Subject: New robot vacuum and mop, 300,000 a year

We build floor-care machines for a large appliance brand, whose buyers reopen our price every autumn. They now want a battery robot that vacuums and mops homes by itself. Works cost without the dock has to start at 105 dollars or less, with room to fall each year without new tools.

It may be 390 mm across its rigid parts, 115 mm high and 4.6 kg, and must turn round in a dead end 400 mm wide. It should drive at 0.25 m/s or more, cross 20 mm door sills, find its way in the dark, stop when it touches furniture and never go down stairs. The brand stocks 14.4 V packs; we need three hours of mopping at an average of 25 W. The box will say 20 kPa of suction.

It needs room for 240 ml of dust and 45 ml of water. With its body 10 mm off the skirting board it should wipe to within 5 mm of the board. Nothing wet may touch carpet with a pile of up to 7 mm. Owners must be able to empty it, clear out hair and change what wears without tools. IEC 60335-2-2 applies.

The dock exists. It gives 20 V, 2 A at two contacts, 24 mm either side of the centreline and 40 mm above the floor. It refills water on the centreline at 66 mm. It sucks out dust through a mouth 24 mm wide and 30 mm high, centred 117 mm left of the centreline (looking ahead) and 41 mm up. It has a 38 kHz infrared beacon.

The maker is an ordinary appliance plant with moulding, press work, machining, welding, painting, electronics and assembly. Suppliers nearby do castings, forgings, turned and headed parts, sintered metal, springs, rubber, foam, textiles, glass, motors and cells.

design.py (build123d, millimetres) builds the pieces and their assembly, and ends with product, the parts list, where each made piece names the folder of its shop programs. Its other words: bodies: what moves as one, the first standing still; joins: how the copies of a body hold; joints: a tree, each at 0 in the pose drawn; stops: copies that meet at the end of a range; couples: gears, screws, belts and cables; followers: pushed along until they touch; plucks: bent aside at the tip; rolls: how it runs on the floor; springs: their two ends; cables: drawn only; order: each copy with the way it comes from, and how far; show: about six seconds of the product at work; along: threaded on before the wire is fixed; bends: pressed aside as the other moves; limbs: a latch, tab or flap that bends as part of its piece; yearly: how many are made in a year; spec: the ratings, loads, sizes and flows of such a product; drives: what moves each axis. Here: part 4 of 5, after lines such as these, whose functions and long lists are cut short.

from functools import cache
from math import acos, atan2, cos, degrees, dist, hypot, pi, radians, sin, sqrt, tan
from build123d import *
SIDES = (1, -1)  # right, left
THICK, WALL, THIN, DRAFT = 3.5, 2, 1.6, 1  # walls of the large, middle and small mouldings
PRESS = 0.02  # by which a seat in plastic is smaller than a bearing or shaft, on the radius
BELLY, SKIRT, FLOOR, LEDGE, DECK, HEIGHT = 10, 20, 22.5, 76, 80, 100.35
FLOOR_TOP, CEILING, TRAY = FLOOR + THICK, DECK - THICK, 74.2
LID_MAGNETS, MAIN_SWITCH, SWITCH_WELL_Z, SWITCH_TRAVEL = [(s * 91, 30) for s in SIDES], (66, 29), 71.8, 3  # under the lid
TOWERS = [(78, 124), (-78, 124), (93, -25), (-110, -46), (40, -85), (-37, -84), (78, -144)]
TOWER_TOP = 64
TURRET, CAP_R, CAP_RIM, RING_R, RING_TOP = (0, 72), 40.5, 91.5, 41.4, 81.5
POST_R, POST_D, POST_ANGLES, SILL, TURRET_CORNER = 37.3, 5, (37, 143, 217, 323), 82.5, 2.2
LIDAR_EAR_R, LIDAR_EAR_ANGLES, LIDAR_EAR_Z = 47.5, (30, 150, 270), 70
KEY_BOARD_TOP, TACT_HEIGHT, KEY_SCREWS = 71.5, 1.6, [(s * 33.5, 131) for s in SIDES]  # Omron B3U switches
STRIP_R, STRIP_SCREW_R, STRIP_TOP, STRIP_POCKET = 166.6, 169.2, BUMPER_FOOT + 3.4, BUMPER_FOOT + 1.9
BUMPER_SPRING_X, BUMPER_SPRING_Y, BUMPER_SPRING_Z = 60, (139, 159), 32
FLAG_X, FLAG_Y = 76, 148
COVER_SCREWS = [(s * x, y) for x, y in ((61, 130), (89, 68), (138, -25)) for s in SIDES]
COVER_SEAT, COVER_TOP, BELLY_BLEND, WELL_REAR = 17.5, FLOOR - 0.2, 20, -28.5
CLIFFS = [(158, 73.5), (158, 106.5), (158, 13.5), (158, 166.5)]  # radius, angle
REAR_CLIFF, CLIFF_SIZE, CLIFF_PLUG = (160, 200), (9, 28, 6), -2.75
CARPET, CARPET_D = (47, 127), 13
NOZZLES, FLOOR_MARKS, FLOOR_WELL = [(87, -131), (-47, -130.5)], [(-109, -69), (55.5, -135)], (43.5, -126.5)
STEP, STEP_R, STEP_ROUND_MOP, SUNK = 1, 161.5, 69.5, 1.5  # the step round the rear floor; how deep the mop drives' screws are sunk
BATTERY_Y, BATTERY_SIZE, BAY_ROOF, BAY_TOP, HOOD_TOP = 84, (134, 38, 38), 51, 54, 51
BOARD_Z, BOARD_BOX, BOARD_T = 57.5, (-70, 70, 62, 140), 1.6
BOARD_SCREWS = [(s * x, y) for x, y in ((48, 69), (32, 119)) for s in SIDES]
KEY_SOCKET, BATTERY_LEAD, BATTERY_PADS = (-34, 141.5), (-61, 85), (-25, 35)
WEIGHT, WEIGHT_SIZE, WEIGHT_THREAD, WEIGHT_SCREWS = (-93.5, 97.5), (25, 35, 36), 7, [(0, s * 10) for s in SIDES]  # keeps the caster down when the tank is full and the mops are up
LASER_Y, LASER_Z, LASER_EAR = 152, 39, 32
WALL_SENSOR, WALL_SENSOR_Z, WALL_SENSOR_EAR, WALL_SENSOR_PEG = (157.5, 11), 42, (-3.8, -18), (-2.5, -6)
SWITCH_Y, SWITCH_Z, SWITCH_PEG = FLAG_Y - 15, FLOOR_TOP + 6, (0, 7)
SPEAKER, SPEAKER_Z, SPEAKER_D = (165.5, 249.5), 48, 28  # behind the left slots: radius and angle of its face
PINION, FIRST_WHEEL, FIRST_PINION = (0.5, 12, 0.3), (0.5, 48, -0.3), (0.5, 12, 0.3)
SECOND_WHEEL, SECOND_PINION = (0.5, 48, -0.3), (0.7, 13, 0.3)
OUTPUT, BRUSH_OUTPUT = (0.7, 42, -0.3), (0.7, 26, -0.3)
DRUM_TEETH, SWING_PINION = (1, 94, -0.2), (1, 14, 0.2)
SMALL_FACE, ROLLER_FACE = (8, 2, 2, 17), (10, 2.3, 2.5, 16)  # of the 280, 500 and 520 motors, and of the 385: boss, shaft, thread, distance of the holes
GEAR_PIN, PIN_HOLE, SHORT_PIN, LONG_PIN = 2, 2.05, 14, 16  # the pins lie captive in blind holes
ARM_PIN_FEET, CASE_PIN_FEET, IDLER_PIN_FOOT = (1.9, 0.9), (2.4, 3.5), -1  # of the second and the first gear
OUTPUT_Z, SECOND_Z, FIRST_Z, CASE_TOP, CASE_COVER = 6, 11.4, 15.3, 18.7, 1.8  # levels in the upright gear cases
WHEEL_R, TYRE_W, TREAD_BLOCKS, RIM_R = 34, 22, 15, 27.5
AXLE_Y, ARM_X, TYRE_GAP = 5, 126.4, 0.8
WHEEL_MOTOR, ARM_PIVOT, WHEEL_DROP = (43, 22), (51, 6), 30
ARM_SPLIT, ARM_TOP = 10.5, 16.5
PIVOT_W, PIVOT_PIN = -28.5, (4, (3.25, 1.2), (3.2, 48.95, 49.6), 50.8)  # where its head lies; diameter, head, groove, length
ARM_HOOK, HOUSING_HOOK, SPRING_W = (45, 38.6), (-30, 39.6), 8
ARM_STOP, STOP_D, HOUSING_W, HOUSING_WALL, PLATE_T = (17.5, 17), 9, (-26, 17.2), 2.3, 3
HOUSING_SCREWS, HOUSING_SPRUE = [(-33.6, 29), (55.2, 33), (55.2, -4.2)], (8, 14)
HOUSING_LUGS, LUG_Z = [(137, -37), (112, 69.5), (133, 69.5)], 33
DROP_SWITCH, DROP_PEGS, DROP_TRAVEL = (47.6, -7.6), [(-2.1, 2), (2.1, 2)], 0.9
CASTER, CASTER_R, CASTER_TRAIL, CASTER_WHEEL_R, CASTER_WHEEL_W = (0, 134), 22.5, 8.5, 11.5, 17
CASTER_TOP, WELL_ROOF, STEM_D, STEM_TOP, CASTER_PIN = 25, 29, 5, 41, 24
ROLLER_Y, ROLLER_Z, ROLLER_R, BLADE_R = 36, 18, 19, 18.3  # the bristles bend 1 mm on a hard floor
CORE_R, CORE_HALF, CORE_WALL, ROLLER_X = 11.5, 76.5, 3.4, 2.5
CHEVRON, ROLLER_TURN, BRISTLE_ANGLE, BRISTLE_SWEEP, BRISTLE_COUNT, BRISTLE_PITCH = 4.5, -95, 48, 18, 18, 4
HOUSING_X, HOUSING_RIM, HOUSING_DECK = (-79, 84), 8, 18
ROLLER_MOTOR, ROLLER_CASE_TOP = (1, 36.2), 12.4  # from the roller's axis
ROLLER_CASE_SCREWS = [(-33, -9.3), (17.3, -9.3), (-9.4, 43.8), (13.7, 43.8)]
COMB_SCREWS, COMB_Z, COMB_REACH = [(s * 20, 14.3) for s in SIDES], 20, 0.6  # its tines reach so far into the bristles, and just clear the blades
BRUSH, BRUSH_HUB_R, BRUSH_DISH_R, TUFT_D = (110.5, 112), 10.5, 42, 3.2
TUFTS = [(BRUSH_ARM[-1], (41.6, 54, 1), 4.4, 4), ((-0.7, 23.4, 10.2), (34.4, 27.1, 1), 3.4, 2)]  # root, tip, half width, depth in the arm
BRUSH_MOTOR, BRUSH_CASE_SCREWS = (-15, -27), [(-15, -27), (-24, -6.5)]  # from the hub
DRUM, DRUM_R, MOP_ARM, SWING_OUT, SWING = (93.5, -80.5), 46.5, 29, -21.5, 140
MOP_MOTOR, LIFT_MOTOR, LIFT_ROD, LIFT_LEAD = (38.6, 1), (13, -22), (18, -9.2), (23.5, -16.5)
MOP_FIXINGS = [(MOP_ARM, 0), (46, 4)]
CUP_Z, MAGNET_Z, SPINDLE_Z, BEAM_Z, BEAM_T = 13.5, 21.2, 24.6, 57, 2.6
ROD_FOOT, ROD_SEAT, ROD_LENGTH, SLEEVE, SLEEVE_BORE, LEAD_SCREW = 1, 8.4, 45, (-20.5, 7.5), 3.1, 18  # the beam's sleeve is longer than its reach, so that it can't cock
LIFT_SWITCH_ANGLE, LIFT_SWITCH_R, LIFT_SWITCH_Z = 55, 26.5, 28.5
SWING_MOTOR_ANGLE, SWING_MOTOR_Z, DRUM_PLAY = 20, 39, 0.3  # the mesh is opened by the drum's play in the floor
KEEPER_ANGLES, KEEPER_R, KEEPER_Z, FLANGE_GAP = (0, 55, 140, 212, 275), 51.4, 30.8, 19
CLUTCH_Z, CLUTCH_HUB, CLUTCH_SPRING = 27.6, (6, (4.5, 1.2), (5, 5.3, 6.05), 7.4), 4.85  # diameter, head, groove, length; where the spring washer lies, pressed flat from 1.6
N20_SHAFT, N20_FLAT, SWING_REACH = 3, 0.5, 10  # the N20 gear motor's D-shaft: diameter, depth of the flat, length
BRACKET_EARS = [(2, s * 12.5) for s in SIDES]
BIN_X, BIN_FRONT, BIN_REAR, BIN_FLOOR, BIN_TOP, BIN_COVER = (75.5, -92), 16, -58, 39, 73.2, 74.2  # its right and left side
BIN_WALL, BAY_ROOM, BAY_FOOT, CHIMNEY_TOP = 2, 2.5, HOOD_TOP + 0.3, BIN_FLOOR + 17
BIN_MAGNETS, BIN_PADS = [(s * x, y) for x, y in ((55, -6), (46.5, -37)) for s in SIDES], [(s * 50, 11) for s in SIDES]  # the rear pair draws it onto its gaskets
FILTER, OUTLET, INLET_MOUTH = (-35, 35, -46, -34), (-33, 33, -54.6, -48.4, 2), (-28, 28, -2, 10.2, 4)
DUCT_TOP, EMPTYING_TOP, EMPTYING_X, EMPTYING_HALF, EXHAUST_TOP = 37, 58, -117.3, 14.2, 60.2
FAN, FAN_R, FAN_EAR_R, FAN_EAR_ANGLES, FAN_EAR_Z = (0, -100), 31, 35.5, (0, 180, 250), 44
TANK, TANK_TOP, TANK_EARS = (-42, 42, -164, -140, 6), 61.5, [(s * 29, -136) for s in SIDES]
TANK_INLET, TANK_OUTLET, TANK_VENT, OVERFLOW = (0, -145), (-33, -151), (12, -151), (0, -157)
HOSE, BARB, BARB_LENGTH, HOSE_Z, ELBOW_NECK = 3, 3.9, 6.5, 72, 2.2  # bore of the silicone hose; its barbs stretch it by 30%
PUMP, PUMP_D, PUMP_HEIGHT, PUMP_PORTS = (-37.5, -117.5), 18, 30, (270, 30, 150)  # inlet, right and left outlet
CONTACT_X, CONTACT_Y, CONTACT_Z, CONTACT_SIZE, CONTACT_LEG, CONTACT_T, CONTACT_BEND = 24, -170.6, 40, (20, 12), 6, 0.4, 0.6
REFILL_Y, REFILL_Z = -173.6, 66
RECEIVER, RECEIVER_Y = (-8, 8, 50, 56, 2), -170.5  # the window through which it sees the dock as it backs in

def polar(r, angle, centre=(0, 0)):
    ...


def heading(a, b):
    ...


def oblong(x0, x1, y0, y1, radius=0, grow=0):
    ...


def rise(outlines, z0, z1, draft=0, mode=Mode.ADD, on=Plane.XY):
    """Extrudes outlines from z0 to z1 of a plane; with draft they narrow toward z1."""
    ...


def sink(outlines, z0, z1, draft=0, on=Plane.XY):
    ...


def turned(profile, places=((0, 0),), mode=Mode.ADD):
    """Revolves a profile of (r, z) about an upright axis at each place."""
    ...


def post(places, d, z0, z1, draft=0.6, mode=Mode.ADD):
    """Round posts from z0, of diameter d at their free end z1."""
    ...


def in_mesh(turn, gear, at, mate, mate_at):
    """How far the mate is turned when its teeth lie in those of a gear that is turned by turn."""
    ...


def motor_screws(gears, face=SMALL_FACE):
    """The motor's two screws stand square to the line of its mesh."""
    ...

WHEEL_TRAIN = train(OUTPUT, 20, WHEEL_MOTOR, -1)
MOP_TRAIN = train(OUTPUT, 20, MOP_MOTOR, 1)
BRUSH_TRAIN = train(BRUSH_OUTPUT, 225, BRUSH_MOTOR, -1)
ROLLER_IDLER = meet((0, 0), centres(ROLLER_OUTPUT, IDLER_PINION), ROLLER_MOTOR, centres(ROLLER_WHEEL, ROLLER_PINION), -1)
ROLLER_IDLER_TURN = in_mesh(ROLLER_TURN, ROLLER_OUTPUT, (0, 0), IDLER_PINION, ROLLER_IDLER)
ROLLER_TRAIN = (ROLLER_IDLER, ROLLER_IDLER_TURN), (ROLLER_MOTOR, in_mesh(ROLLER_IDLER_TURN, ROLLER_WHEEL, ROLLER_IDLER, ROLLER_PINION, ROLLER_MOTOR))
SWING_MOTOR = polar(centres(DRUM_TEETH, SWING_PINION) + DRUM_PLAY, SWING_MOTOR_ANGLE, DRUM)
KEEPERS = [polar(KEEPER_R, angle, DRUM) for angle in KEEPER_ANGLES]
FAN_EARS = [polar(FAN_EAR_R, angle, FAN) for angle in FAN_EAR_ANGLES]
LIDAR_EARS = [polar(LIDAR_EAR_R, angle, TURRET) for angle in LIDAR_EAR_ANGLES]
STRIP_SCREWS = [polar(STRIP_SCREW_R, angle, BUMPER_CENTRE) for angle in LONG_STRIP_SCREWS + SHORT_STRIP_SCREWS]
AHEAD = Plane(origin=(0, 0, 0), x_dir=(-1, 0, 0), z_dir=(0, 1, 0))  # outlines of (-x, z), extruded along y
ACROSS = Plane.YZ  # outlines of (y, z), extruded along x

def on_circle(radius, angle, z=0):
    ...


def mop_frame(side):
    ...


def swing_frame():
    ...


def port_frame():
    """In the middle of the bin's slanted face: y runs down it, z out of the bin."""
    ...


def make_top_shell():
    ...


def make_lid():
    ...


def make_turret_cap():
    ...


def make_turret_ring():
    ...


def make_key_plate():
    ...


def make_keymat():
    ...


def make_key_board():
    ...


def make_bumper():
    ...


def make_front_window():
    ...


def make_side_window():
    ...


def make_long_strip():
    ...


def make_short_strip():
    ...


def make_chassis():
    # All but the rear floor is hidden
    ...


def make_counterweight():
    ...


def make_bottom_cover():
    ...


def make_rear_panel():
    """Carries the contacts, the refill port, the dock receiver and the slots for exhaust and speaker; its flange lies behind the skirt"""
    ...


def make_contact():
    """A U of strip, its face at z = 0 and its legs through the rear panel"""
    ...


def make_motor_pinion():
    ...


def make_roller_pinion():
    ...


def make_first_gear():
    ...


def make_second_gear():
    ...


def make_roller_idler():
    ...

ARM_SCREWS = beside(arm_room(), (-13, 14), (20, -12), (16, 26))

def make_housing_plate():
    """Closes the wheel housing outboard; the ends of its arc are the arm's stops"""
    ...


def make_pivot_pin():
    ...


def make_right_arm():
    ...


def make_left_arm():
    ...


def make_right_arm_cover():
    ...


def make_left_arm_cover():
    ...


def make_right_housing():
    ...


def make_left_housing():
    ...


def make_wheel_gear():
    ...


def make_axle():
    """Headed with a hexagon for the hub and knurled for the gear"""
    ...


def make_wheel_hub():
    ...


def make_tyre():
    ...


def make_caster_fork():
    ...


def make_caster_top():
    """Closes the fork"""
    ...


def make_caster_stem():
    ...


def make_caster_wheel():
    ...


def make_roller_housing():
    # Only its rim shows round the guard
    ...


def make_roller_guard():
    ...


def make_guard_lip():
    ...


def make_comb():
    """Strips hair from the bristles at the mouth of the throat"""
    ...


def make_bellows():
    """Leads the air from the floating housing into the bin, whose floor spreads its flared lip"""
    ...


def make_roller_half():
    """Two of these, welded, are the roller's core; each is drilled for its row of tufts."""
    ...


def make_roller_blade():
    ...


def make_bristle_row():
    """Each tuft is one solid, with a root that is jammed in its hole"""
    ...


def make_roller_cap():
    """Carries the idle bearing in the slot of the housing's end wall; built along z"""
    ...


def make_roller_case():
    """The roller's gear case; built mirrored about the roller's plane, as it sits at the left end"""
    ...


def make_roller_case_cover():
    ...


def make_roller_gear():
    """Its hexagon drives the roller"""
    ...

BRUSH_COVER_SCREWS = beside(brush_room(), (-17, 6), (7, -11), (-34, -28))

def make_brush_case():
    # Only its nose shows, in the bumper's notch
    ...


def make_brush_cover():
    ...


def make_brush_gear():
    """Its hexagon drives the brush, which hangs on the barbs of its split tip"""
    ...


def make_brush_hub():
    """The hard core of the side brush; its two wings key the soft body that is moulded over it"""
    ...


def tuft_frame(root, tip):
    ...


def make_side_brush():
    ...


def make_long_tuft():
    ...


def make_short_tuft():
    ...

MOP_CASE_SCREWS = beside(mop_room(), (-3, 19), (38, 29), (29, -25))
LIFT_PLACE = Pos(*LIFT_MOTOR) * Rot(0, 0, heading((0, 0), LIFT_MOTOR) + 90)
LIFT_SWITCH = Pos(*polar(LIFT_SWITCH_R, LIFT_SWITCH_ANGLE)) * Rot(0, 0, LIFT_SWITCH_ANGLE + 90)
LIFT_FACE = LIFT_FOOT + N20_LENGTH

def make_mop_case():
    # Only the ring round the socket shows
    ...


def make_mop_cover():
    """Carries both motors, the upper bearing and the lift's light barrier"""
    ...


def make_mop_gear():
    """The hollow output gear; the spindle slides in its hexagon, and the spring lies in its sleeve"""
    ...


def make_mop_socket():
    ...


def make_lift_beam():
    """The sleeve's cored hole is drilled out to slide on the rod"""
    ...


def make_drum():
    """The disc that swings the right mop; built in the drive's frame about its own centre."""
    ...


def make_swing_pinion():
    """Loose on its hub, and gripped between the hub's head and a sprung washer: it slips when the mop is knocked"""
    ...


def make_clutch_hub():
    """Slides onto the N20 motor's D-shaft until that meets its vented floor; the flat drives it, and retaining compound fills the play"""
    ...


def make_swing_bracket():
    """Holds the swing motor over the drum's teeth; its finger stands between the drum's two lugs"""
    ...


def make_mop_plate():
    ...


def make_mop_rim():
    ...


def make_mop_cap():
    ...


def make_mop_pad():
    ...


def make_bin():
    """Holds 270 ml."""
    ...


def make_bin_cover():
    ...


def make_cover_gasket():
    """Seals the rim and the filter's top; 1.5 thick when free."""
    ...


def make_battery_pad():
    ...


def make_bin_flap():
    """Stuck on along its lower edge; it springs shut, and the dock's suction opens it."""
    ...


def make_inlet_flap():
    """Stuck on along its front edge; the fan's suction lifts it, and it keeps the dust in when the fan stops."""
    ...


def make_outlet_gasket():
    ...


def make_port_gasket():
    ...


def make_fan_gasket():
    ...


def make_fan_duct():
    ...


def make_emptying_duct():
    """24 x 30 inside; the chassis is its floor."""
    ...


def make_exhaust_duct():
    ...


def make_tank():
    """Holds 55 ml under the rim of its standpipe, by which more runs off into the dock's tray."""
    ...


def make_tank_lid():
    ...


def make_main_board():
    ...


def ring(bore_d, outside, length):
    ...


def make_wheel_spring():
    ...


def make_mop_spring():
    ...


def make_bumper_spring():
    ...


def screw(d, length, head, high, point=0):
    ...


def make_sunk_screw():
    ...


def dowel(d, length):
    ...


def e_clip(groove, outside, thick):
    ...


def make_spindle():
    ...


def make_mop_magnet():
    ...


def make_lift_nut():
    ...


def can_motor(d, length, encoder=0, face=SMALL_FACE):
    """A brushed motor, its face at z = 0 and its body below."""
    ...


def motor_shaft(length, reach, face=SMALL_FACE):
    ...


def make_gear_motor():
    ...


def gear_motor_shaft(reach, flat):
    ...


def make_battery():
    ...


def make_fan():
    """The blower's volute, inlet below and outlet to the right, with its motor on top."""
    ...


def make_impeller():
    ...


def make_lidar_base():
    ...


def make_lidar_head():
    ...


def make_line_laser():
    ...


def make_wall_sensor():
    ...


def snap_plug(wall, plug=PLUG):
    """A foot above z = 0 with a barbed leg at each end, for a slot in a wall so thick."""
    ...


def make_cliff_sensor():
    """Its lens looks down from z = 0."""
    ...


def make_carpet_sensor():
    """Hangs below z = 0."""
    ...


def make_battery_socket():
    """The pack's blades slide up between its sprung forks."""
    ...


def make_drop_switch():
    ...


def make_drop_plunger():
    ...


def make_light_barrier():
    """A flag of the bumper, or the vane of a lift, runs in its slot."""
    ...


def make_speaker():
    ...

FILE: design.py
def barb(z, way=1):
    """The outside of a hose barb that starts at z, as (r, z) up to its bore."""
    return [(r, z + way * along_it) for r, along_it in ((HOSE / 2 + 0.1, 0), (HOSE / 2 + 0.1, BARB_LENGTH - 3), (BARB / 2, BARB_LENGTH - 3), (HOSE / 2 - 0.1, BARB_LENGTH), (1, BARB_LENGTH))]


def make_pump():
    with BuildPart() as pump:
        turned([(0, 0), (PUMP_D / 2, 0, 0.6), (PUMP_D / 2, 20), (PUMP_D / 2 + 0.8, 20), (PUMP_D / 2 + 0.8, PUMP_HEIGHT), (0, PUMP_HEIGHT)])
        turned([*barb(PUMP_HEIGHT), (1, PUMP_HEIGHT)], [polar(5, angle) for angle in PUMP_PORTS])
    return pump.part


def make_elbow():
    """Its stem hangs from z = 0, and its side barb points along x."""
    with BuildPart() as elbow:
        turned([(0, 2 * ELBOW_NECK), (2.6, 2 * ELBOW_NECK, 0.8), (2.6, 0), (2, 0), (2, -10.5), *barb(-10.5, -1), (1, ELBOW_NECK + 1), (0, ELBOW_NECK + 1)])
        side = Pos(0, 0, ELBOW_NECK) * Rot(0, 90, 0)
        add(side * turned([*barb(2), (1, 2)], mode=Mode.PRIVATE))
        add(side * post([(0, 0)], 2, 0, 3, 0, Mode.PRIVATE), mode=Mode.SUBTRACT)
    return elbow.part


def make_nozzle():
    with BuildPart() as nozzle:
        turned([(0.55, 0), (3.2, 0), (3.2, 0.8), (2 + PRESS, 0.8), (2 + PRESS, THICK), *barb(THICK), (1, 1), (0.55, 1)])
    return nozzle.part


def make_overflow_valve():
    """A duckbill, its flange on z = 0."""
    with BuildPart() as valve:
        turned([(0, -2.8), (0.6, -2.8), (2, -0.6), (2, 0), (3.3, 0), (3.3, 1), (1.3, 1), (1.3, -0.6), (0, -2.4)])
    return valve.part


def make_dock_receiver():
    """Its window, toward -y, looks through the rear panel."""
    with BuildPart() as receiver:
        rise(oblong(*RECEIVER, grow=1.8), RECEIVER_Y, RECEIVER_Y + 4, on=AHEAD)
        rise(oblong(*RECEIVER), RECEIVER_Y, RECEIVER_Y - 3.2, on=AHEAD)
    return receiver.part


def make_main_switch():
    with BuildPart() as switch:
        rise(oblong(-6.5, 6.5, -3.5, 3.5, 0.5), 0, 2.4)
        add(Rot(180, 0, 90) * snap_plug(WALL))
        sink(oblong(-1.5 - SWITCH_TRAVEL / 2, 1.5 + SWITCH_TRAVEL / 2, -1.55, 1.55), 0.8, 2.4)
    return switch.part


def make_main_slider():
    with BuildPart() as slider:
        rise(oblong(-1.5, 1.5, -1.5, 1.5), 0.8, 4.4)
    return slider.part


def make_refill_valve():
    with BuildPart() as valve:
        turned([(1.5, 0), (5.2, 0), (5.2, 0.8), (4.05, 0.8), (4.05, 3.15), (4.5, 3.15), (3.6, 6), *barb(6), (1, 3), (1.5, 3)])
    return valve.part


def make_filter():
    x0, x1, y0, y1 = FILTER
    with BuildPart() as cassette:
        rise(oblong(x0, x1, y0, y1), BIN_FLOOR + BIN_WALL, BIN_TOP)
        sink([oblong(x - 0.8, x + 0.8, BIN_FLOOR + 4, BIN_TOP - 2) for x in range(-28, 29, 4)], y1, y0 + 1, on=AHEAD)
        sink([oblong(x - 0.8, x + 0.8, BIN_FLOOR + 4, BIN_TOP - 2) for x in range(-26, 27, 4)], y0, y1 - 1, on=AHEAD)
    return cassette.part


# ---------------------------------------------------------------- frames of the modules

FLIP = Rot(180, 0, 0)
BRUSH_FRAME = Pos(*BRUSH, FLOOR_TOP)
ROLLER_AXIS = Pos(ROLLER_X, ROLLER_Y, ROLLER_Z)
ROLLER_END = Plane(origin=(HOUSING_X[0], ROLLER_Y, ROLLER_Z), x_dir=(0, 1, 0), z_dir=(-1, 0, 0)).location
MOTOR_FACE = CASE_TOP + CASE_COVER
SWING_TURN = in_mesh(SWING_OUT + 180, DRUM_TEETH, DRUM, SWING_PINION, SWING_MOTOR)


def in_wheel(side, place=(0, 0), w=0, turn=0):
    frame = Plane(origin=(side * ARM_X, AXLE_Y, WHEEL_R), x_dir=(0, 1, 0), z_dir=(side, 0, 0)).location
    return frame * Pos(place[0], side * place[1], w) * Rot(0, 0, side * turn)


def in_roller(place=(0, 0), w=0, turn=0):
    return ROLLER_END * Pos(place[0], -place[1], w) * Rot(0, 0, -turn)


def in_mop(side, place=(0, 0), z=0, turn=0):
    return mop_frame(side) * Pos(*place, FLOOR_TOP + z) * Rot(0, 0, turn)


def in_brush(place=(0, 0), z=0, turn=0):
    return BRUSH_FRAME * Pos(*place, z) * Rot(0, 0, turn)


def motor_turn(gears):
    return heading(gears[-1][0], gears[-2][0]) + 90


def wheel_gears(k, w):
    return [in_wheel(s, WHEEL_TRAIN[k][0], w, WHEEL_TRAIN[k][1]) for s in SIDES]


def upright_gears(k, z):
    """Right mop, left mop, side brush."""
    return [*(in_mop(s, MOP_TRAIN[k][0], z, MOP_TRAIN[k][1]) for s in SIDES), in_brush(BRUSH_TRAIN[k][0], z, BRUSH_TRAIN[k][1])]


def along(start, end):
    return Plane(origin=start, z_dir=Vector(end) - Vector(start)).location


def drop_frame(side):
    return Pos(side * (ARM_X + HOUSING_W[0] + WALL + 2) - 2, AXLE_Y + DROP_SWITCH[0], WHEEL_R + DROP_SWITCH[1]) * ACROSS.location


def hook_places(side):
    return [in_wheel(side, hook, SPRING_W).position for hook in (HOUSING_HOOK, ARM_HOOK)]


if __name__ == "__main__":
    long_screw, small_screw, slim_screw = screw(2.9, 9.5, 5.5, 2.41, 2.32), screw(2.2, 6.5, 4.2, 1.83, 1.76), screw(2.2, 9.5, 4.2, 1.83, 1.76)
    motor_screw, washer = screw(2, 4, 4, 1.6), ring(3.2, 9, 0.8)
    first_gear, second_gear, pinion, bush = make_first_gear(), make_second_gear(), make_motor_pinion(), ring(6, 9, 5)
    housing_plate, wheel_gear, axle, hub, tyre = make_housing_plate(), make_wheel_gear(), make_axle(), make_wheel_hub(), make_tyre()
    wheel_motor, wheel_shaft, wheel_spring, drop_switch = can_motor(24.2, 26.8, 3.6), motor_shaft(26.8, 5.6), make_wheel_spring(), make_drop_switch()
    flat_motor, flat_shaft, gear_motor, lead_screw = can_motor(32, 19.5), motor_shaft(19.5, 5.6), make_gear_motor(), gear_motor_shaft(LEAD_SCREW, False)
    mop_case, mop_cover, mop_gear, socket, spindle, beam = make_mop_case(), make_mop_cover(), make_mop_gear(), make_mop_socket(), make_spindle(), make_lift_beam()
    plate, rim, mop_cap, pad, mop_spring, mop_magnet = make_mop_plate(), make_mop_rim(), make_mop_cap(), make_mop_pad(), make_mop_spring(), make_mop_magnet()
    roller_half, blade, bristles = make_roller_half(), make_roller_blade(), make_bristle_row()
    cliff, contact, bumper_spring, light_barrier, sunk_screw, lift_nut = make_cliff_sensor(), make_contact(), make_bumper_spring(), make_light_barrier(), make_sunk_screw(), make_lift_nut()
    lower_rings, upper_rings = (ring(25, 27.5, 4), ring(27.6, 32, 4)), (ring(12, 14, 4), ring(14.1, 18, 4))
    lid_washer, lid_magnet, plate_magnet = ring(3.2, 7, 0.5), ring(0, 6, 3), ring(0, 10, 2)
    pivot_pin, pivot_clip, drop_plunger, battery_pad = make_pivot_pin(), e_clip(3.2, 7, 0.6), make_drop_plunger(), make_battery_pad()
    idle_end = Plane(origin=(HOUSING_X[1] - 3.8, ROLLER_Y, ROLLER_Z), x_dir=(0, 1, 0), z_dir=(1, 0, 0)).location
    swing_motor = swing_frame() * Pos(0, 0, SWING_MOTOR_Z)
    swing_shaft = Pos(*SWING_MOTOR) * Rot(0, 0, SWING_TURN)
    clutch, elbow, nozzle = swing_shaft * Pos(0, 0, CLUTCH_Z), make_elbow(), make_nozzle()
    assembly = Compound(children=[
        Pos(0, 0, 0) * make_chassis(),  # Chassis-1
        Pos(0, 0, 0) * make_top_shell(),  # Top shell-1
        Pos(0, 0, 0) * make_bottom_cover(),  # Bottom cover-1
        *[Pos(*p, TOWER_TOP - WALL) * FLIP * long_screw for p in TOWERS],  # Shell screw
        *[Pos(*p, COVER_SEAT) * FLIP * long_screw for p in COVER_SCREWS],  # Cover screw
        Pos(0, 0, 0) * make_lid(),  # Lid-1
        *[Pos(*p, CEILING) * lid_washer for p in LID_MAGNETS],  # Lid washer
        *[Pos(*p, CEILING - 3) * lid_magnet for p in LID_MAGNETS],  # Lid magnet
        Pos(*TURRET) * make_turret_cap(),  # Turret cap-1
        Pos(*TURRET) * make_turret_ring(),  # Turret ring-1
        *[Pos(*polar(POST_R, a, TURRET), RING_TOP - WALL) * FLIP * slim_screw for a in POST_ANGLES],  # Turret screw
        Pos(*TURRET) * make_lidar_base(),  # Lidar base-1
        Pos(*TURRET) * make_lidar_head(),  # Lidar head-1
        *[Pos(*p, LIDAR_EAR_Z - WALL) * FLIP * long_screw for p in LIDAR_EARS],  # Lidar screw
        Pos(0, 0, 0) * make_key_plate(),  # Key plate-1
        Pos(0, 0, 0) * make_keymat(),  # Keymat-1
        Pos(0, 0, KEY_BOARD_TOP - BOARD_T) * make_key_board(),  # Key board-1
        *[Pos(*p, KEY_BOARD_TOP - BOARD_T) * FLIP * small_screw for p in KEY_SCREWS],  # Key screw
        Pos(0, 0, 0) * make_rear_panel(),  # Rear panel-1
        *[Pos(s * CONTACT_X, CONTACT_Y, CONTACT_Z) * Rot(-90, 0, 0) * contact for s in SIDES],  # Contact
        Pos(0, REFILL_Y, REFILL_Z) * Rot(-90, 0, 0) * make_refill_valve(),  # Refill valve-1
        Pos(0, 0, 0) * make_dock_receiver(),  # Dock receiver-1
        Pos(*MAIN_SWITCH, SWITCH_WELL_Z) * make_main_switch(),  # Main switch-1
        Pos(*MAIN_SWITCH, SWITCH_WELL_Z) * Pos(-SWITCH_TRAVEL / 2, 0) * make_main_slider(),  # Main slider-1
        Pos(0, 0, 0) * make_bumper(),  # Bumper-1
        Pos(0, 0, 0) * make_front_window(),  # Front window-1
        Pos(0, 0, 0) * make_side_window(),  # Side window-1
        Pos(0, 0, 0) * make_long_strip(),  # Long strip-1
        Pos(0, 0, 0) * make_short_strip(),  # Short strip-1
        *[Pos(*p, STRIP_POCKET) * FLIP * small_screw for p in STRIP_SCREWS],  # Strip screw
        *[Pos(s * BUMPER_SPRING_X, BUMPER_SPRING_Y[0], BUMPER_SPRING_Z) * Rot(-90, 0, 0) * bumper_spring for s in SIDES],  # Bumper spring
        *[Pos(s * FLAG_X, SWITCH_Y, SWITCH_Z) * light_barrier for s in SIDES],  # Bumper switch
        *[Pos(s * FLAG_X, SWITCH_Y, SWITCH_Z + THIN) * small_screw for s in SIDES],  # Switch screw
        Pos(0, LASER_Y, LASER_Z) * make_line_laser(),  # Line laser-1
        *[Pos(s * LASER_EAR, LASER_Y, LASER_Z + WALL) * small_screw for s in SIDES],  # Sensor screw
        on_circle(*WALL_SENSOR, WALL_SENSOR_Z) * make_wall_sensor(),  # Wall sensor-1
        on_circle(*WALL_SENSOR, WALL_SENSOR_Z + WALL) * Pos(*WALL_SENSOR_EAR) * small_screw,  # Sensor screw-3
        *[on_circle(*place, FLOOR - CLIFF_SIZE[2]) * cliff for place in CLIFFS],  # Cliff sensor
        on_circle(*REAR_CLIFF, FLOOR) * cliff,  # Cliff sensor-5
        Pos(*CARPET, FLOOR) * Rot(0, 0, 90) * make_carpet_sensor(),  # Carpet sensor-1
        on_circle(*SPEAKER, SPEAKER_Z) * Rot(0, -90, 0) * make_speaker(),  # Speaker-1
        Pos(0, BATTERY_Y, BELLY + WALL) * make_battery(),  # Battery-1
        *[Pos(x, BATTERY_Y, BELLY + WALL + BATTERY_SIZE[2]) * battery_pad for x in BATTERY_PADS],  # Battery pad
        Pos(*BATTERY_LEAD, BAY_ROOF) * make_battery_socket(),  # Battery socket-1
        Pos(*WEIGHT, FLOOR_TOP) * make_counterweight(),  # Counterweight-1
        *[Pos(*WEIGHT, FLOOR) * Pos(*p) * FLIP * screw(3, 8, 5.6, 2.4) for p in WEIGHT_SCREWS],  # Weight screw
        Pos(0, 0, BOARD_Z) * make_main_board(),  # Main board-1
        *[Pos(*p, BOARD_Z + BOARD_T) * small_screw for p in BOARD_SCREWS],  # Board screw
        # Gear trains: right wheel, left wheel, right mop, left mop, side brush, then the roller
        *[at * FLIP * second_gear for at in wheel_gears(0, 9.1)],  # Second gear
        *[at * second_gear for at in upright_gears(0, SECOND_Z)],  # Second gear
        *[at * FLIP * first_gear for at in wheel_gears(1, 5.2)],  # First gear
        *[at * first_gear for at in upright_gears(1, FIRST_Z)],  # First gear
        *[at * pinion for at in wheel_gears(2, 1.9) + upright_gears(2, FIRST_Z - 0.35)],  # Motor pinion
        in_roller(ROLLER_MOTOR, 7.4, ROLLER_TRAIN[1][1]) * make_roller_pinion(),  # Roller pinion-1
        *[at * dowel(GEAR_PIN, SHORT_PIN) for k in (0, 1) for at in wheel_gears(k, ARM_PIN_FEET[k])],  # Wheel gear pin
        *[at * dowel(GEAR_PIN, LONG_PIN) for k in (0, 1) for at in upright_gears(k, CASE_PIN_FEET[k])],  # Gear pin
        *[in_wheel(s, p, CASE_COVER) * motor_screw for s in SIDES for p in motor_screws(WHEEL_TRAIN)],  # Motor screw
        *[in_mop(s, p, CASE_TOP) * FLIP * motor_screw for s in SIDES for p in motor_screws(MOP_TRAIN)],  # Motor screw
        *[in_brush(p, CASE_TOP) * FLIP * motor_screw for p in motor_screws(BRUSH_TRAIN)],  # Motor screw
        *[in_roller(p, THIN) * screw(2.5, 5, 5, 2.1) for p in motor_screws(ROLLER_TRAIN, ROLLER_FACE)],  # Roller motor screw
        *[in_wheel(s, w=w) * bush for s in SIDES for w in (-9, 3.8)],  # Bush
        *[in_brush(z=z) * bush for z in (-4.3, OUTPUT_Z - 5.3)],  # Bush
        in_wheel(1) * make_right_arm(),  # Right arm-1
        in_wheel(-1) * make_left_arm(),  # Left arm-1
        in_wheel(1) * make_right_arm_cover(),  # Right arm cover-1
        in_wheel(-1) * make_left_arm_cover(),  # Left arm cover-1
        in_wheel(1) * make_right_housing(),  # Right housing-1
        in_wheel(-1) * make_left_housing(),  # Left housing-1
        *[Pos(min(s * (ARM_X + HOUSING_W[1]), s * (ARM_X + HOUSING_W[1] + PLATE_T)) - ARM_X, 0, 0) * in_wheel(1) * housing_plate for s in SIDES],  # Housing plate
        *[in_wheel(s, p, ARM_SPLIT + THIN) * small_screw for s in SIDES for p in ARM_SCREWS],  # Arm screw
        *[in_wheel(s, p, HOUSING_W[1] + PLATE_T) * slim_screw for s in SIDES for p in HOUSING_SCREWS],  # Plate screw
        *[Pos(s * x, y, LUG_Z + 2.4) * long_screw for s in SIDES for x, y in HOUSING_LUGS],  # Module screw
        *[in_wheel(s, ARM_PIVOT, PIVOT_W) * pivot_pin for s in SIDES],  # Pivot pin
        *[in_wheel(s, ARM_PIVOT, PIVOT_W + PIVOT_PIN[2][1] + 0.02) * pivot_clip for s in SIDES],  # Pivot clip
        *[in_wheel(s, WHEEL_MOTOR, 0, motor_turn(WHEEL_TRAIN)) * wheel_motor for s in SIDES],  # Wheel motor
        *[in_wheel(s, WHEEL_MOTOR, 0, WHEEL_TRAIN[2][1]) * wheel_shaft for s in SIDES],  # Wheel rotor
        *[in_wheel(s, w=9.5) * wheel_gear for s in SIDES],  # Wheel gear
        *[in_wheel(s, w=-TYRE_GAP - TYRE_W + 3.2) * axle for s in SIDES],  # Axle
        *[in_wheel(s, w=-TYRE_GAP - TYRE_W / 2) * hub for s in SIDES],  # Wheel hub
        *[in_wheel(s, w=-TYRE_GAP - TYRE_W / 2) * tyre for s in SIDES],  # Tyre
        *[along(*hook_places(s)) * Pos(0, 0, 1.5) * wheel_spring for s in SIDES],  # Wheel spring
        *[drop_frame(s) * drop_switch for s in SIDES],  # Drop switch
        *[drop_frame(s) * drop_plunger for s in SIDES],  # Drop plunger
        Pos(*CASTER) * make_caster_fork(),  # Caster fork-1
        Pos(*CASTER) * make_caster_top(),  # Caster top-1
        Pos(*CASTER, CASTER_TOP) * make_caster_stem(),  # Caster stem-1
        Pos(*CASTER, STEM_TOP + 0.22) * e_clip(4, 9, 0.7),  # Caster clip-1
        Pos(0, CASTER[1] - CASTER_TRAIL, CASTER_WHEEL_R) * Rot(0, 90, 0) * make_caster_wheel(),  # Caster wheel-1
        Pos(-CASTER_PIN / 2, CASTER[1] - CASTER_TRAIL, CASTER_WHEEL_R) * Rot(0, 90, 0) * dowel(2, CASTER_PIN),  # Caster pin-1
        Pos(0, 0, 0) * make_roller_housing(),  # Roller housing-1
        Pos(0, 0, 0) * make_roller_guard(),  # Roller guard-1
        Pos(0, 0, 0) * make_guard_lip(),  # Guard lip-1
        Pos(0, 0, 0) * make_comb(),  # Comb-1
        *[Pos(*p, COMB_Z - 1.5) * FLIP * small_screw for p in COMB_SCREWS],  # Comb screw
        Pos(0, 0, 0) * make_bellows(),  # Bellows-1
        *[ROLLER_AXIS * Rot(a + ROLLER_TURN, 0, 0) * roller_half for a in (0, 180)],  # Roller half
        *[ROLLER_AXIS * Rot(a + ROLLER_TURN, 0, 0) * blade for a in (0, 180)],  # Roller blade
        *[ROLLER_AXIS * Rot(a + ROLLER_TURN + BRISTLE_ANGLE, 0, 0) * bristles for a in (0, 180)],  # Bristle row
        idle_end * Pos(0, 0, -10.7) * dowel(3, 14),  # Roller pin-1
        idle_end * make_roller_cap(),  # Roller cap-1
        idle_end * ring(3, 4.3, 3),  # Idle bearing inner-1
        idle_end * ring(4.36, 7, 3),  # Idle bearing outer-1
        in_roller() * make_roller_case(),  # Roller case-1
        in_roller() * make_roller_case_cover(),  # Roller case cover-1
        *[in_roller(p, ROLLER_CASE_TOP + CASE_COVER) * small_screw for p in ROLLER_CASE_SCREWS],  # Roller case screw
        in_roller(turn=ROLLER_TURN) * make_roller_gear(),  # Roller gear-1
        in_roller(w=-3.4) * ring(8, 10.4, 5),  # Drive bearing inner-1
        in_roller(w=-3.4) * ring(10.46, 16, 5),  # Drive bearing outer-1
        in_roller(ROLLER_IDLER, 7.4, ROLLER_IDLER_TURN) * make_roller_idler(),  # Roller idler-1
        in_roller(ROLLER_IDLER, IDLER_PIN_FOOT) * dowel(GEAR_PIN, SHORT_PIN),  # Idler pin-1
        in_roller(ROLLER_MOTOR, 0, motor_turn(ROLLER_TRAIN)) * can_motor(27.7, 38, face=ROLLER_FACE),  # Roller motor-1
        in_roller(ROLLER_MOTOR, 0, ROLLER_TRAIN[1][1]) * motor_shaft(38, 11.2, ROLLER_FACE),  # Roller rotor-1
        in_brush() * make_brush_case(),  # Brush case-1
        in_brush() * make_brush_cover(),  # Brush cover-1
        in_brush() * make_brush_gear(),  # Brush gear-1
        *[in_brush(p, MOTOR_FACE) * small_screw for p in BRUSH_COVER_SCREWS],  # Brush cover screw

        *[in_brush(p, -THICK) * FLIP * long_screw for p in BRUSH_CASE_SCREWS],  # Brush case screw
        in_brush(BRUSH_MOTOR, MOTOR_FACE, motor_turn(BRUSH_TRAIN)) * FLIP * flat_motor,  # Brush motor-1
        in_brush(BRUSH_MOTOR, MOTOR_FACE, BRUSH_TRAIN[2][1]) * FLIP * flat_shaft,  # Brush rotor-1
        Pos(*BRUSH) * make_brush_hub(),  # Brush hub-1
        Pos(*BRUSH) * make_side_brush(),  # Side brush-1
        Pos(*BRUSH) * tuft_frame(*TUFTS[0][:2])[0] * make_long_tuft(),  # Long tuft-1
        Pos(*BRUSH) * tuft_frame(*TUFTS[1][:2])[0] * make_short_tuft(),  # Short tuft-1
        *[in_mop(s) * mop_case for s in SIDES],  # Mop case
        *[in_mop(s) * mop_cover for s in SIDES],  # Mop cover
        *[in_mop(s, p, MOTOR_FACE) * small_screw for s in SIDES for p in MOP_CASE_SCREWS],  # Mop cover screw
        *[in_mop(s, p, SUNK - THICK) * FLIP * long_screw for s, p in zip(SIDES, MOP_FIXINGS)],  # Mop case screw
        *[in_mop(s, MOP_MOTOR, MOTOR_FACE, motor_turn(MOP_TRAIN)) * FLIP * flat_motor for s in SIDES],  # Mop motor
        *[in_mop(s, MOP_MOTOR, MOTOR_FACE, MOP_TRAIN[2][1]) * FLIP * flat_shaft for s in SIDES],  # Mop rotor
        *[in_mop(s) * mop_gear for s in SIDES],  # Mop gear
        *[in_mop(s, z=THIN) * lower_rings[0] for s in SIDES],  # Lower bearing inner
        *[in_mop(s, z=THIN) * lower_rings[1] for s in SIDES],  # Lower bearing outer
        *[in_mop(s, z=CASE_TOP + 0.3) * upper_rings[0] for s in SIDES],  # Upper bearing inner
        *[in_mop(s, z=CASE_TOP + 0.3) * upper_rings[1] for s in SIDES],  # Upper bearing outer
        *[mop_frame(s) * socket for s in SIDES],  # Mop socket
        *[mop_frame(s) * Pos(0, 0, SPINDLE_Z) * spindle for s in SIDES],  # Spindle
        *[mop_frame(s) * Pos(0, 0, MAGNET_Z) * mop_magnet for s in SIDES],  # Mop magnet
        *[mop_frame(s) * Pos(0, 0, MAGNET_Z + 0.04) * FLIP * sunk_screw for s in SIDES],  # Magnet screw
        *[mop_frame(s) * Pos(0, 0, SPINDLE_Z + 3.4) * mop_spring for s in SIDES],  # Mop spring
        *[mop_frame(s) * Pos(0, 0, BEAM_Z + BEAM_T) * washer for s in SIDES],  # Spindle washer
        *[mop_frame(s) * Pos(0, 0, BEAM_Z + BEAM_T + 0.8) * screw(3, 6, 5.6, 2.4) for s in SIDES],  # Spindle screw
        *[mop_frame(s) * Pos(0, 0, BEAM_Z) * beam for s in SIDES],  # Lift beam
        *[mop_frame(s) * Pos(*LIFT_MOTOR, BEAM_Z + 4) * lift_nut for s in SIDES],  # Lift nut
        *[in_mop(s, LIFT_ROD, ROD_FOOT) * dowel(3, ROD_LENGTH) for s in SIDES],  # Guide rod
        *[in_mop(s, z=LIFT_FACE) * LIFT_PLACE * gear_motor for s in SIDES],  # Lift motor
        *[in_mop(s, LIFT_MOTOR, LIFT_FACE) * lead_screw for s in SIDES],  # Lift screw
        *[in_mop(s, z=LIFT_SWITCH_Z) * LIFT_SWITCH * light_barrier for s in SIDES],  # Lift switch
        *[in_mop(s, z=LIFT_SWITCH_Z + THIN) * LIFT_SWITCH * small_screw for s in SIDES],  # Lift switch screw
        *[mop_frame(s) * plate for s in SIDES],  # Mop plate
        *[mop_frame(s) * rim for s in SIDES],  # Mop rim
        *[mop_frame(s) * mop_cap for s in SIDES],  # Mop cap
        *[mop_frame(s) * pad for s in SIDES],  # Mop pad
        *[mop_frame(s) * Pos(0, 0, MAGNET_Z - 2) * plate_magnet for s in SIDES],  # Plate magnet
        mop_frame(1) * Pos(MOP_ARM, 0) * make_drum(),  # Drum-1
        *[Pos(*p, KEEPER_Z) * washer for p in KEEPERS],  # Keeper washer
        *[Pos(*p, KEEPER_Z + 0.8) * screw(2.9, 6.5, 5.5, 2.41, 2.32) for p in KEEPERS],  # Keeper screw
        swing_motor * make_swing_bracket(),  # Swing bracket-1
        *[swing_motor * Pos(*p) * small_screw for p in BRACKET_EARS],  # Bracket screw
        swing_motor * Rot(0, 0, 90) * FLIP * gear_motor,  # Swing motor-1
        *[swing_motor * Pos(0, s * 4.5, 0.3 - THIN) * FLIP * screw(1.6, 3, 3.2, 1.3) for s in SIDES],  # Swing motor screw
        swing_shaft * Pos(0, 0, SWING_MOTOR_Z) * Rot(0, 180, 0) * gear_motor_shaft(SWING_REACH, True),  # Swing shaft-1
        clutch * make_clutch_hub(),  # Clutch hub-1
        clutch * make_swing_pinion(),  # Swing pinion-1
        clutch * Pos(0, 0, CLUTCH_SPRING - 1.6) * ring(6.4, 12, 1.6),  # Clutch washer-1
        clutch * Pos(0, 0, CLUTCH_SPRING) * ring(6.4, 12, 0.5),  # Clutch spring-1
        clutch * Pos(0, 0, CLUTCH_SPRING + 0.5) * e_clip(5, 11, 0.7),  # Clutch clip-1
        Pos(0, 0, 0) * make_bin(),  # Bin-1
        Pos(0, 0, 0) * make_bin_cover(),  # Bin cover-1
        Pos(0, 0, BIN_COVER - 1.5) * make_cover_gasket(),  # Cover gasket-1
        *[Pos(*p, z) * plate_magnet for z in (BIN_FLOOR, BIN_FLOOR - 2) for p in BIN_MAGNETS],  # Bin magnet
        Pos(0, 0, 0) * make_filter(),  # Filter-1
        port_frame().location * make_bin_flap(),  # Bin flap-1
        Pos(0, 0, CHIMNEY_TOP) * make_inlet_flap(),  # Inlet flap-1
        Pos(0, 0, 0) * make_fan_duct(),  # Fan duct-1
        Pos(0, 0, 0) * make_emptying_duct(),  # Emptying duct-1
        Pos(0, 0, 0) * make_exhaust_duct(),  # Exhaust duct-1
        Pos(0, 0, DUCT_TOP) * make_outlet_gasket(),  # Outlet gasket-1
        port_frame().location * Pos(0, 0, -1) * make_port_gasket(),  # Port gasket-1
        Pos(*FAN, DUCT_TOP) * make_fan_gasket(),  # Fan gasket-1
        Pos(*FAN) * make_fan(),  # Fan-1
        Pos(*FAN) * make_impeller(),  # Impeller-1
        *[Pos(*p, FAN_EAR_Z + WALL) * small_screw for p in FAN_EARS],  # Fan screw
        Pos(0, 0, 0) * make_tank(),  # Tank-1
        Pos(0, 0, 0) * make_tank_lid(),  # Tank lid-1
        *[Pos(*p, TANK_TOP) * small_screw for p in TANK_EARS],  # Tank screw
        Pos(*TANK_INLET, REFILL_Z - ELBOW_NECK) * Rot(0, 0, -90) * elbow,  # Elbow-1
        Pos(*TANK_OUTLET, HOSE_Z - ELBOW_NECK) * Rot(0, 0, heading(TANK_OUTLET, polar(5, PUMP_PORTS[0], PUMP))) * elbow,  # Elbow-2
        Pos(*TANK_OUTLET, FLOOR_TOP + 2.8) * ring(HOSE, 5, 30),  # Dip tube-1
        Pos(*OVERFLOW, FLOOR_TOP - 0.6) * make_overflow_valve(),  # Overflow valve-1
        *[Pos(*p, FLOOR) * nozzle for p in NOZZLES],  # Nozzle
        Pos(*TANK_VENT, TANK_TOP + 1.5) * ring(0, 6, 0.3),  # Vent patch-1
        Pos(*PUMP, FLOOR_TOP) * make_pump(),  # Pump-1
        Pos(*PUMP, FLOOR_TOP) * ring(PUMP_D - 0.5, PUMP_D + 3, 10),  # Pump sleeve-1
    ])


# ---------------------------------------------------------------- the product

X, Y, Z = [1, 0, 0], [0, 1, 0], [0, 0, 1]
ABOVE, BELOW, FRONT, BACK, LEFT, RIGHT = Z, [0, 0, -1], Y, [0, -1, 0], [-1, 0, 0], X
HANDS = (("right", 1, 1), ("left", -1, 2))  # name, side, number of its copies
GRAPHITE, BLACK, GREY, BLUE = "#3a3e44 plastic", "#1c1d1f plastic", "#b4b7bc plastic", "#1f43b0 plastic"
POM, NYLON, IVORY = "acetal (POM)", "PA6", "#ece9df plastic"


def copies(name, *numbers):
    return [f"{name}-{n}" for n in numbers]


def share(name, n, each):
    """The n-th module's copies of a piece that each module has several of."""
    return copies(name, *range((n - 1) * each + 1, n * each + 1))


def one(n, *names):
    return [f"{name}-{n}" for name in names]


def xyz(place):
    return [round(v, 3) for v in (place.position if isinstance(place, Location) else place)]


def made(material, finish, *names, **more):
    return {name: {"folder": name.lower().replace(" ", "_"), "material": material, "finish": finish, **more} for name in names}


def bought(what, *names, **more):
    return {name: {"bought": what, **more} for name in names}


def unit(what, finish, material, grams, **more):
    return {"bought": what, "finish": finish, "material": material, "grams": grams, **more}


def tapped(d, pitch, places, z0, z1, male=False):
    return [{"male": male, "d": d, "pitch": pitch, "from": [x, y, z0], "to": [x, y, z1]} for x, y in places]


def motor_unit(name, what, grams, face=SMALL_FACE, pitch=0.4):
    holes = tapped(face[2], pitch, [(s * face[3] / 2, 0) for s in SIDES], 0, -4)
    return {f"{name} motor": unit(what, "zinc steel", "steel", grams, threads=holes), f"{name} rotor": unit(what, "steel", "steel", 0.55)}


def bearing(name, what, grams):
    return {f"{name} bearing {part}": unit(what, "steel", "bearing steel", grams / 2) for part in ("inner", "outer")}


LIFT_UNIT, SWING_UNIT = "N20 gear motor 12 V 1 W 30:1 600 rpm with M3 lead screw", "N20 gear motor 12 V 1 W 150:1 100 rpm with pulse encoder"
FAN_UNIT, LIDAR_UNIT = "centrifugal blower with brushless motor 14.4 V 30 W 20 kPa with driver and speed output", "triangulating lidar unit 5 V 2 W with motor, belt and angle sensor"
DROP_UNIT, MAIN_UNIT = "subminiature microswitch 30 V 0.1 A", "snap-in slide switch 30 V 0.3 A with detent"
PIECES = {
    **made("PC-ABS", GRAPHITE, "Top shell", "Lid", "Turret cap", "Turret ring", "Bumper", "Rear panel", "Emptying duct"),
    **made("PC-ABS", BLACK, "Chassis", "Bottom cover", "Long strip", "Short strip", "Right housing", "Left housing", "Housing plate", "Wheel hub", "Roller housing", "Roller guard",
           "Roller case", "Roller case cover", "Fan duct", "Exhaust duct"),
    **made("PA6-GF30", BLACK, "Right arm", "Left arm", "Right arm cover", "Left arm cover", "Brush case", "Brush cover", "Mop case", "Mop cover", "Swing bracket"),
    **made("PC-ABS", GREY, "Mop plate", "Mop cap"),
    **made("ABS", BLUE, "Roller half"),
    **made("ABS", "clear", "Tank", "Tank lid"),
    **made("PC", "clear", "Bin", "Bin cover"),
    **made("PC", GREY, "Key plate"),
    **made("PC", "#08080a plastic", "Front window", "Side window"),
    **made(POM, IVORY, "First gear", "Wheel gear", "Mop gear", "Brush gear", "Roller idler", "Lift beam"),
    **made(POM, BLACK, "Drum", "Roller cap", "Comb", "Caster wheel"),
    **made(NYLON, "#d9d2b8 plastic", "Second gear", "Roller gear", "Swing pinion"),
    **made("alloy steel 42CrMo4", "steel", "Motor pinion", "Roller pinion"),
    **made(NYLON, BLUE, "Brush hub"),
    **made(NYLON, BLACK, "Caster fork", "Caster top", "Mop socket"),
    **made("TPE", "#85878b rubber", "Tyre"),
    **made("TPE", "#1f43b0 rubber", "Mop rim", "Side brush"),
    **made("silicone", "#aeb1b6 rubber", "Keymat"),
    **made("rubber NBR", "black rubber", "Roller blade", "Guard lip", "Bellows", "Bin flap", "Inlet flap"),
    **made("foam", "dark grey foam", "Outlet gasket", "Port gasket", "Fan gasket", "Cover gasket", "Battery pad"),
    **made("cold-heading steel C10C", "zinc steel", "Axle", "Caster stem", "Pivot pin", "Clutch hub"),
    **made("mild steel S235", "zinc steel", "Counterweight", threads=tapped(3, 0.5, WEIGHT_SCREWS, 0, WEIGHT_THREAD)),
    **made("stainless steel 304", "stainless steel", "Wheel spring", "Mop spring", "Bumper spring"),
    **made("brass C260", "nickel", "Contact"),
    **made("FR4", "green", "Main board", "Key board"),
    **bought("TAPPING 2.9x9.5", "Shell screw", "Cover screw", "Lidar screw", "Module screw", "Brush case screw", "Mop case screw"),
    **bought("TAPPING 2.9x6.5", "Keeper screw"), **bought("TAPPING 2.2x9.5", "Plate screw", "Turret screw"),
    **bought("TAPPING 2.2x6.5", "Key screw", "Strip screw", "Switch screw", "Lift switch screw", "Sensor screw", "Board screw", "Arm screw", "Comb screw",
             "Roller case screw", "Brush cover screw", "Mop cover screw", "Bracket screw", "Fan screw", "Tank screw"),
    **bought("ISO7045 M2x4", "Motor screw"), **bought("ISO7045 M2.5x5", "Roller motor screw"), **bought("ISO7045 M1.6x3", "Swing motor screw"), **bought("ISO7045 M3x8", "Weight screw"),
    **bought("ISO7045 M3x6", "Spindle screw"), **bought("ISO10642 M3x8", "Magnet screw"),  # these and the motors' screws have a locking patch
    **bought("ISO2338 2x14", "Wheel gear pin", "Idler pin"), **bought("ISO2338 2x16", "Gear pin"), **bought("ISO2338 2x24", "Caster pin"),
    **bought("ISO2338 3x14", "Roller pin"), **bought("ISO2338 3x45", "Guide rod"), **bought("DIN6799 4", "Caster clip"), **bought("DIN6799 3.2", "Pivot clip"),
    **bought("ISO7089 M6", "Clutch washer"), **bought("DIN137 M6", "Clutch spring"), **bought("DIN6799 5", "Clutch clip"),
    **bought("INSERT M3x4", "Lift nut"), **bought("ISO7089 M3", "Lid washer"), **bought("MAGNET 6x3", "Lid magnet"), **bought("MAGNET 10x2", "Plate magnet", "Bin magnet"),
    **bought("large washer DIN 9021 M3, 3.2 x 9 x 0.8", "Spindle washer", "Keeper washer", finish="zinc steel", material="steel", grams=0.35),
    **bought("BEARING 683", "Idle bearing inner", "Idle bearing outer"), **bought("BEARING 688", "Drive bearing inner", "Drive bearing outer"),
    **bearing("Lower", "sealed ball bearing 6705, 25 x 32 x 4", 7), **bearing("Upper", "sealed ball bearing 6701, 12 x 18 x 4", 3),
    **motor_unit("Wheel", "DC motor 280 size 14.4 V 4 W 4600 rpm with Hall encoder", 54),
    **motor_unit("Mop", "flat DC motor 520 size 14.4 V 3 W 7000 rpm", 52),
    **motor_unit("Brush", "flat DC motor 500 size 14.4 V 1.2 W 4500 rpm", 45),
    **motor_unit("Roller", "DC motor 385 size 14.4 V 10 W 10800 rpm", 84, ROLLER_FACE, 0.45),
    "Lift motor": unit(LIFT_UNIT, "zinc steel", "steel", 9),
    "Lift screw": unit(LIFT_UNIT, "steel", "steel", 1.5, threads=tapped(3, 0.5, [(0, 0)], LEAD_SCREW, 0.7, True)),
    "Swing motor": unit(SWING_UNIT, "zinc steel", "steel", 10, threads=tapped(1.6, 0.35, [(s * 4.5, 0) for s in SIDES], 0, -2.5)),
    "Swing shaft": unit(SWING_UNIT, "steel", "steel", 1),
    "Fan": unit(FAN_UNIT, BLACK, "PBT-GF30", 175), "Impeller": unit(FAN_UNIT, "aluminium", "aluminium", 25),
    "Lidar base": unit(LIDAR_UNIT, BLACK, "ABS", 125), "Lidar head": unit(LIDAR_UNIT, "#08080a plastic", "ABS", 65),
    "Battery": unit("lithium-ion battery pack 14.4 V 5200 mAh, 8 x 18650 4S2P in a plastic case, with protection board, thermistor and blade plug", "#2a6fb8 plastic", "lithium-ion cells", 420),
    "Battery socket": unit("snap-in blade battery connector, 5 ways at 2.5 mm, 7 A each", BLACK, "PA6", 1.5),
    "Line laser": unit("line laser and camera obstacle sensor with front dock receivers 3.3 V 0.5 W", BLACK, "ABS", 28),
    "Wall sensor": unit("infrared wall distance sensor 3.3 V 0.1 W", BLACK, "ABS", 6),
    "Cliff sensor": unit("snap-in infrared cliff sensor 3.3 V 0.05 W", "#55585c plastic", "PC", 3),
    "Carpet sensor": unit("snap-in ultrasonic carpet sensor 300 kHz 3.3 V", "#8d9094 plastic", "PC", 3),
    "Drop switch": unit(DROP_UNIT, BLACK, "PBT-GF30", 0.5), "Drop plunger": unit(DROP_UNIT, IVORY, POM, 0.02),
    **{name: unit("slotted photo interrupter 3.3 V", BLACK, "PC", 1) for name in ("Bumper switch", "Lift switch")},
    "Main switch": unit(MAIN_UNIT, BLACK, "PA6", 0.7), "Main slider": unit(MAIN_UNIT, "#c0281e plastic", POM, 0.05),
    "Speaker": unit("speaker 28 mm 8 ohm 1 W", "zinc steel", "steel", 9),
    "Pump": unit("diaphragm water pump 12 V 1 W with two outlets", IVORY, "PP", 38),
    "Refill valve": unit("grommet check valve for an 8 mm hole, with hose barb", "#aeb1b6 rubber", "silicone", 0.4),
    "Elbow": unit("barbed bulkhead elbow for 3 mm hose, with a 4 mm stem", IVORY, "ABS", 0.25), "Nozzle": unit("push-in drip nozzle 1.1 mm with barb for 3 mm hose", BLACK, POM, 0.15),
    "Overflow valve": unit("duckbill valve 4 mm, opening at 2 kPa", "#aeb1b6 rubber", "silicone", 0.06),
    "Dock receiver": unit("twin infrared dock receiver 38 kHz 3.3 V", "#08080a plastic", "PC", 1.5),
    "Dip tube": unit("silicone tube 3 x 5, 30 long", "clear", "silicone", 0.4), "Pump sleeve": unit("silicone sleeve 17.5 x 21, 10 long", "clear", "silicone", 1.1),
    "Vent patch": unit("self-adhesive vent 6 mm, membrane on a polyester backing", "white", "polyester", 0.02),
    "Filter": unit("pleated F9 filter cassette with mesh, 70 x 32 x 12", "white", "polyester", 12),
    "Bush": unit("sintered bronze bush 6 x 9 x 5", "bronze", "sintered bronze", 1.2),
    "Spindle": unit("hexagon spacer M3 x 35, 5.5 across flats", "zinc steel", "steel", 6, threads=tapped(3, 0.5, [(0, 0)], 0, 9) + tapped(3, 0.5, [(0, 0)], 35, 26)),
    "Mop magnet": unit("countersunk ring magnet 12 x 2.2", "nickel", "neodymium", 1.5),
    "Mop pad": unit("chenille microfibre mop pad 129 mm with hook-and-loop backing", "#e6e7ea fabric", "fabric", 26),
    "Bristle row": unit("nylon bristle, 36 stapled tufts in a V of 144 mm", "#77797d plastic", "nylon bristle", 2.5, flexible=True),
    "Long tuft": unit("nylon bristle tuft 42 mm", "#26272a plastic", "nylon bristle", 0.4),
    "Short tuft": unit("nylon bristle tuft 38 mm", "#26272a plastic", "nylon bristle", 0.3),
}

BODIES, JOINTS, COUPLES, FOLLOWERS, JOINS, SPRINGS, STOPS, DRIVES, ORDER = {"frame": ["Chassis-1"]}, [], [], [], [], [], [], [], []


def joint(name, on, parts, at, axis, kind="hinge", **more):
    """A body, and the joint of the same name that moves it."""
    BODIES[name] = parts
    JOINTS.append({"name": name, "type": kind, "on": on, "moves": name, "at": xyz(at), "axis": axis, **more})


def mesh(follows, drive, gear, mate, between):
    COUPLES.append({"follows": follows, "drive": drive, "ratio": -gear[1] / mate[1], "between": between})


def join(how, base, *parts):
    JOINS.extend([part, base, how] for part in parts)


def put(parts, way=None, travel=40, **more):
    return {"put": [parts] if isinstance(parts, str) else parts, **({"from": way, "travel": travel} if way else {}), **more}


def group(name, *steps):
    ORDER.append({"group": name, "steps": list(steps)})


def gear_train(name, on, n, output, output_copy, rotor, places, axis):
    """Second gear, first gear and rotor behind the output joint of that name."""
    second, first, motor_pinion = one(n, "Second gear", "First gear", "Motor pinion")
    for stage, parts, place in zip(("second gear", "first gear", "rotor"), ([second], [first], [rotor, motor_pinion]), places):
        joint(f"{name} {stage}", on, parts, place, axis)
    mesh(f"{name} second gear", name, output, SECOND_PINION, [second, output_copy])
    mesh(f"{name} first gear", f"{name} second gear", SECOND_WHEEL, FIRST_PINION, [first, second])
    mesh(f"{name} rotor", f"{name} first gear", FIRST_WHEEL, PINION, [motor_pinion, first])
    join("glue", rotor, motor_pinion)


def upright_cover(name, cover, motor, rotor, n, *more):
    group(name, put(cover), put([motor, rotor], ABOVE), put(share("Motor screw", n, 2), BELOW), put(f"Motor pinion-{n}", BELOW), *more)


def wheel_module(hand, side, n):
    arm, cover, housing = (f"{hand.capitalize()} {name}-1" for name in ("arm", "arm cover", "housing"))
    motor, rotor, gear, axle, hub, tyre, plate, spring = one(n, "Wheel motor", "Wheel rotor", "Wheel gear", "Axle", "Wheel hub", "Tyre", "Housing plate", "Wheel spring")
    pivot, clip, switch, plunger = one(n, "Pivot pin", "Pivot clip", "Drop switch", "Drop plunger")
    pins, bushes, outboard, inboard = copies("Wheel gear pin", n, n + 2), share("Bush", n, 2), [side, 0, 0], [-side, 0, 0]
    swing, wheel = f"{hand} suspension", f"{hand} wheel"
    joint(swing, "frame", [arm, cover, motor, *pins, *bushes, *share("Motor screw", n, 2), *share("Arm screw", n, 3)], in_wheel(side, ARM_PIVOT), X, range=[0, WHEEL_DROP], lifted=True)
    joint(wheel, swing, [gear, axle, hub, tyre], in_wheel(side), X)
    joint(f"{hand} drop switch", "frame", [plunger], drop_frame(side) * Pos(2.9, 5.5, 2), BELOW, "slide", range=[0, DROP_TRAVEL])
    FOLLOWERS.append({"joint": f"{hand} drop switch", "between": [plunger, arm], "toward": -1})
    gear_train(wheel, swing, n, OUTPUT, gear, rotor, [in_wheel(side, place, 4) for place, _ in WHEEL_TRAIN], X)
    # 52:1; the motor gives 8 mN m at 4600 rpm and 22 stalled, the gears pass 75%
    DRIVES.append({"joint": wheel, "by": [motor, rotor], "rated": 0.32, "peak": 0.85, "speed": 530})
    STOPS.extend({"joint": swing, "at": angle, "between": [cover, plate]} for angle in (0, WHEEL_DROP))
    SPRINGS.append({"copy": spring, "from": ["frame", xyz(hook_places(side)[0])], "to": [swing, xyz(hook_places(side)[1])]})
    join("press", arm, *bushes)
    join("press", axle, gear, hub)
    join("glue", housing, switch)
    join("press", housing, pivot)
    join("snap", pivot, clip)
    join("overmould", hub, tyre)
    group(wheel, put(hub), put(tyre, in_place="poured"))  # tyre and mop rim are injected over their cores
    group(swing, put(arm), put(bushes[0], inboard), put(bushes[1], outboard), put([motor, rotor], inboard), put(share("Motor screw", n, 2), outboard), put(f"Motor pinion-{n}", outboard),
          put(pins, outboard), put(f"First gear-{n}", outboard), put(f"Second gear-{n}", outboard), put("@" + wheel, inboard), put(axle, inboard, 50), put(gear, outboard),
          put(cover, outboard), put(share("Arm screw", n, 3), outboard))
    group(f"{hand} wheel module", put(housing), put([switch, plunger], outboard, 60), put(pivot, inboard, 60), put("@" + swing, outboard, 70), put(spring, outboard),
          put(plate, outboard), put(share("Plate screw", n, 3), outboard), put(clip, BACK, 10))
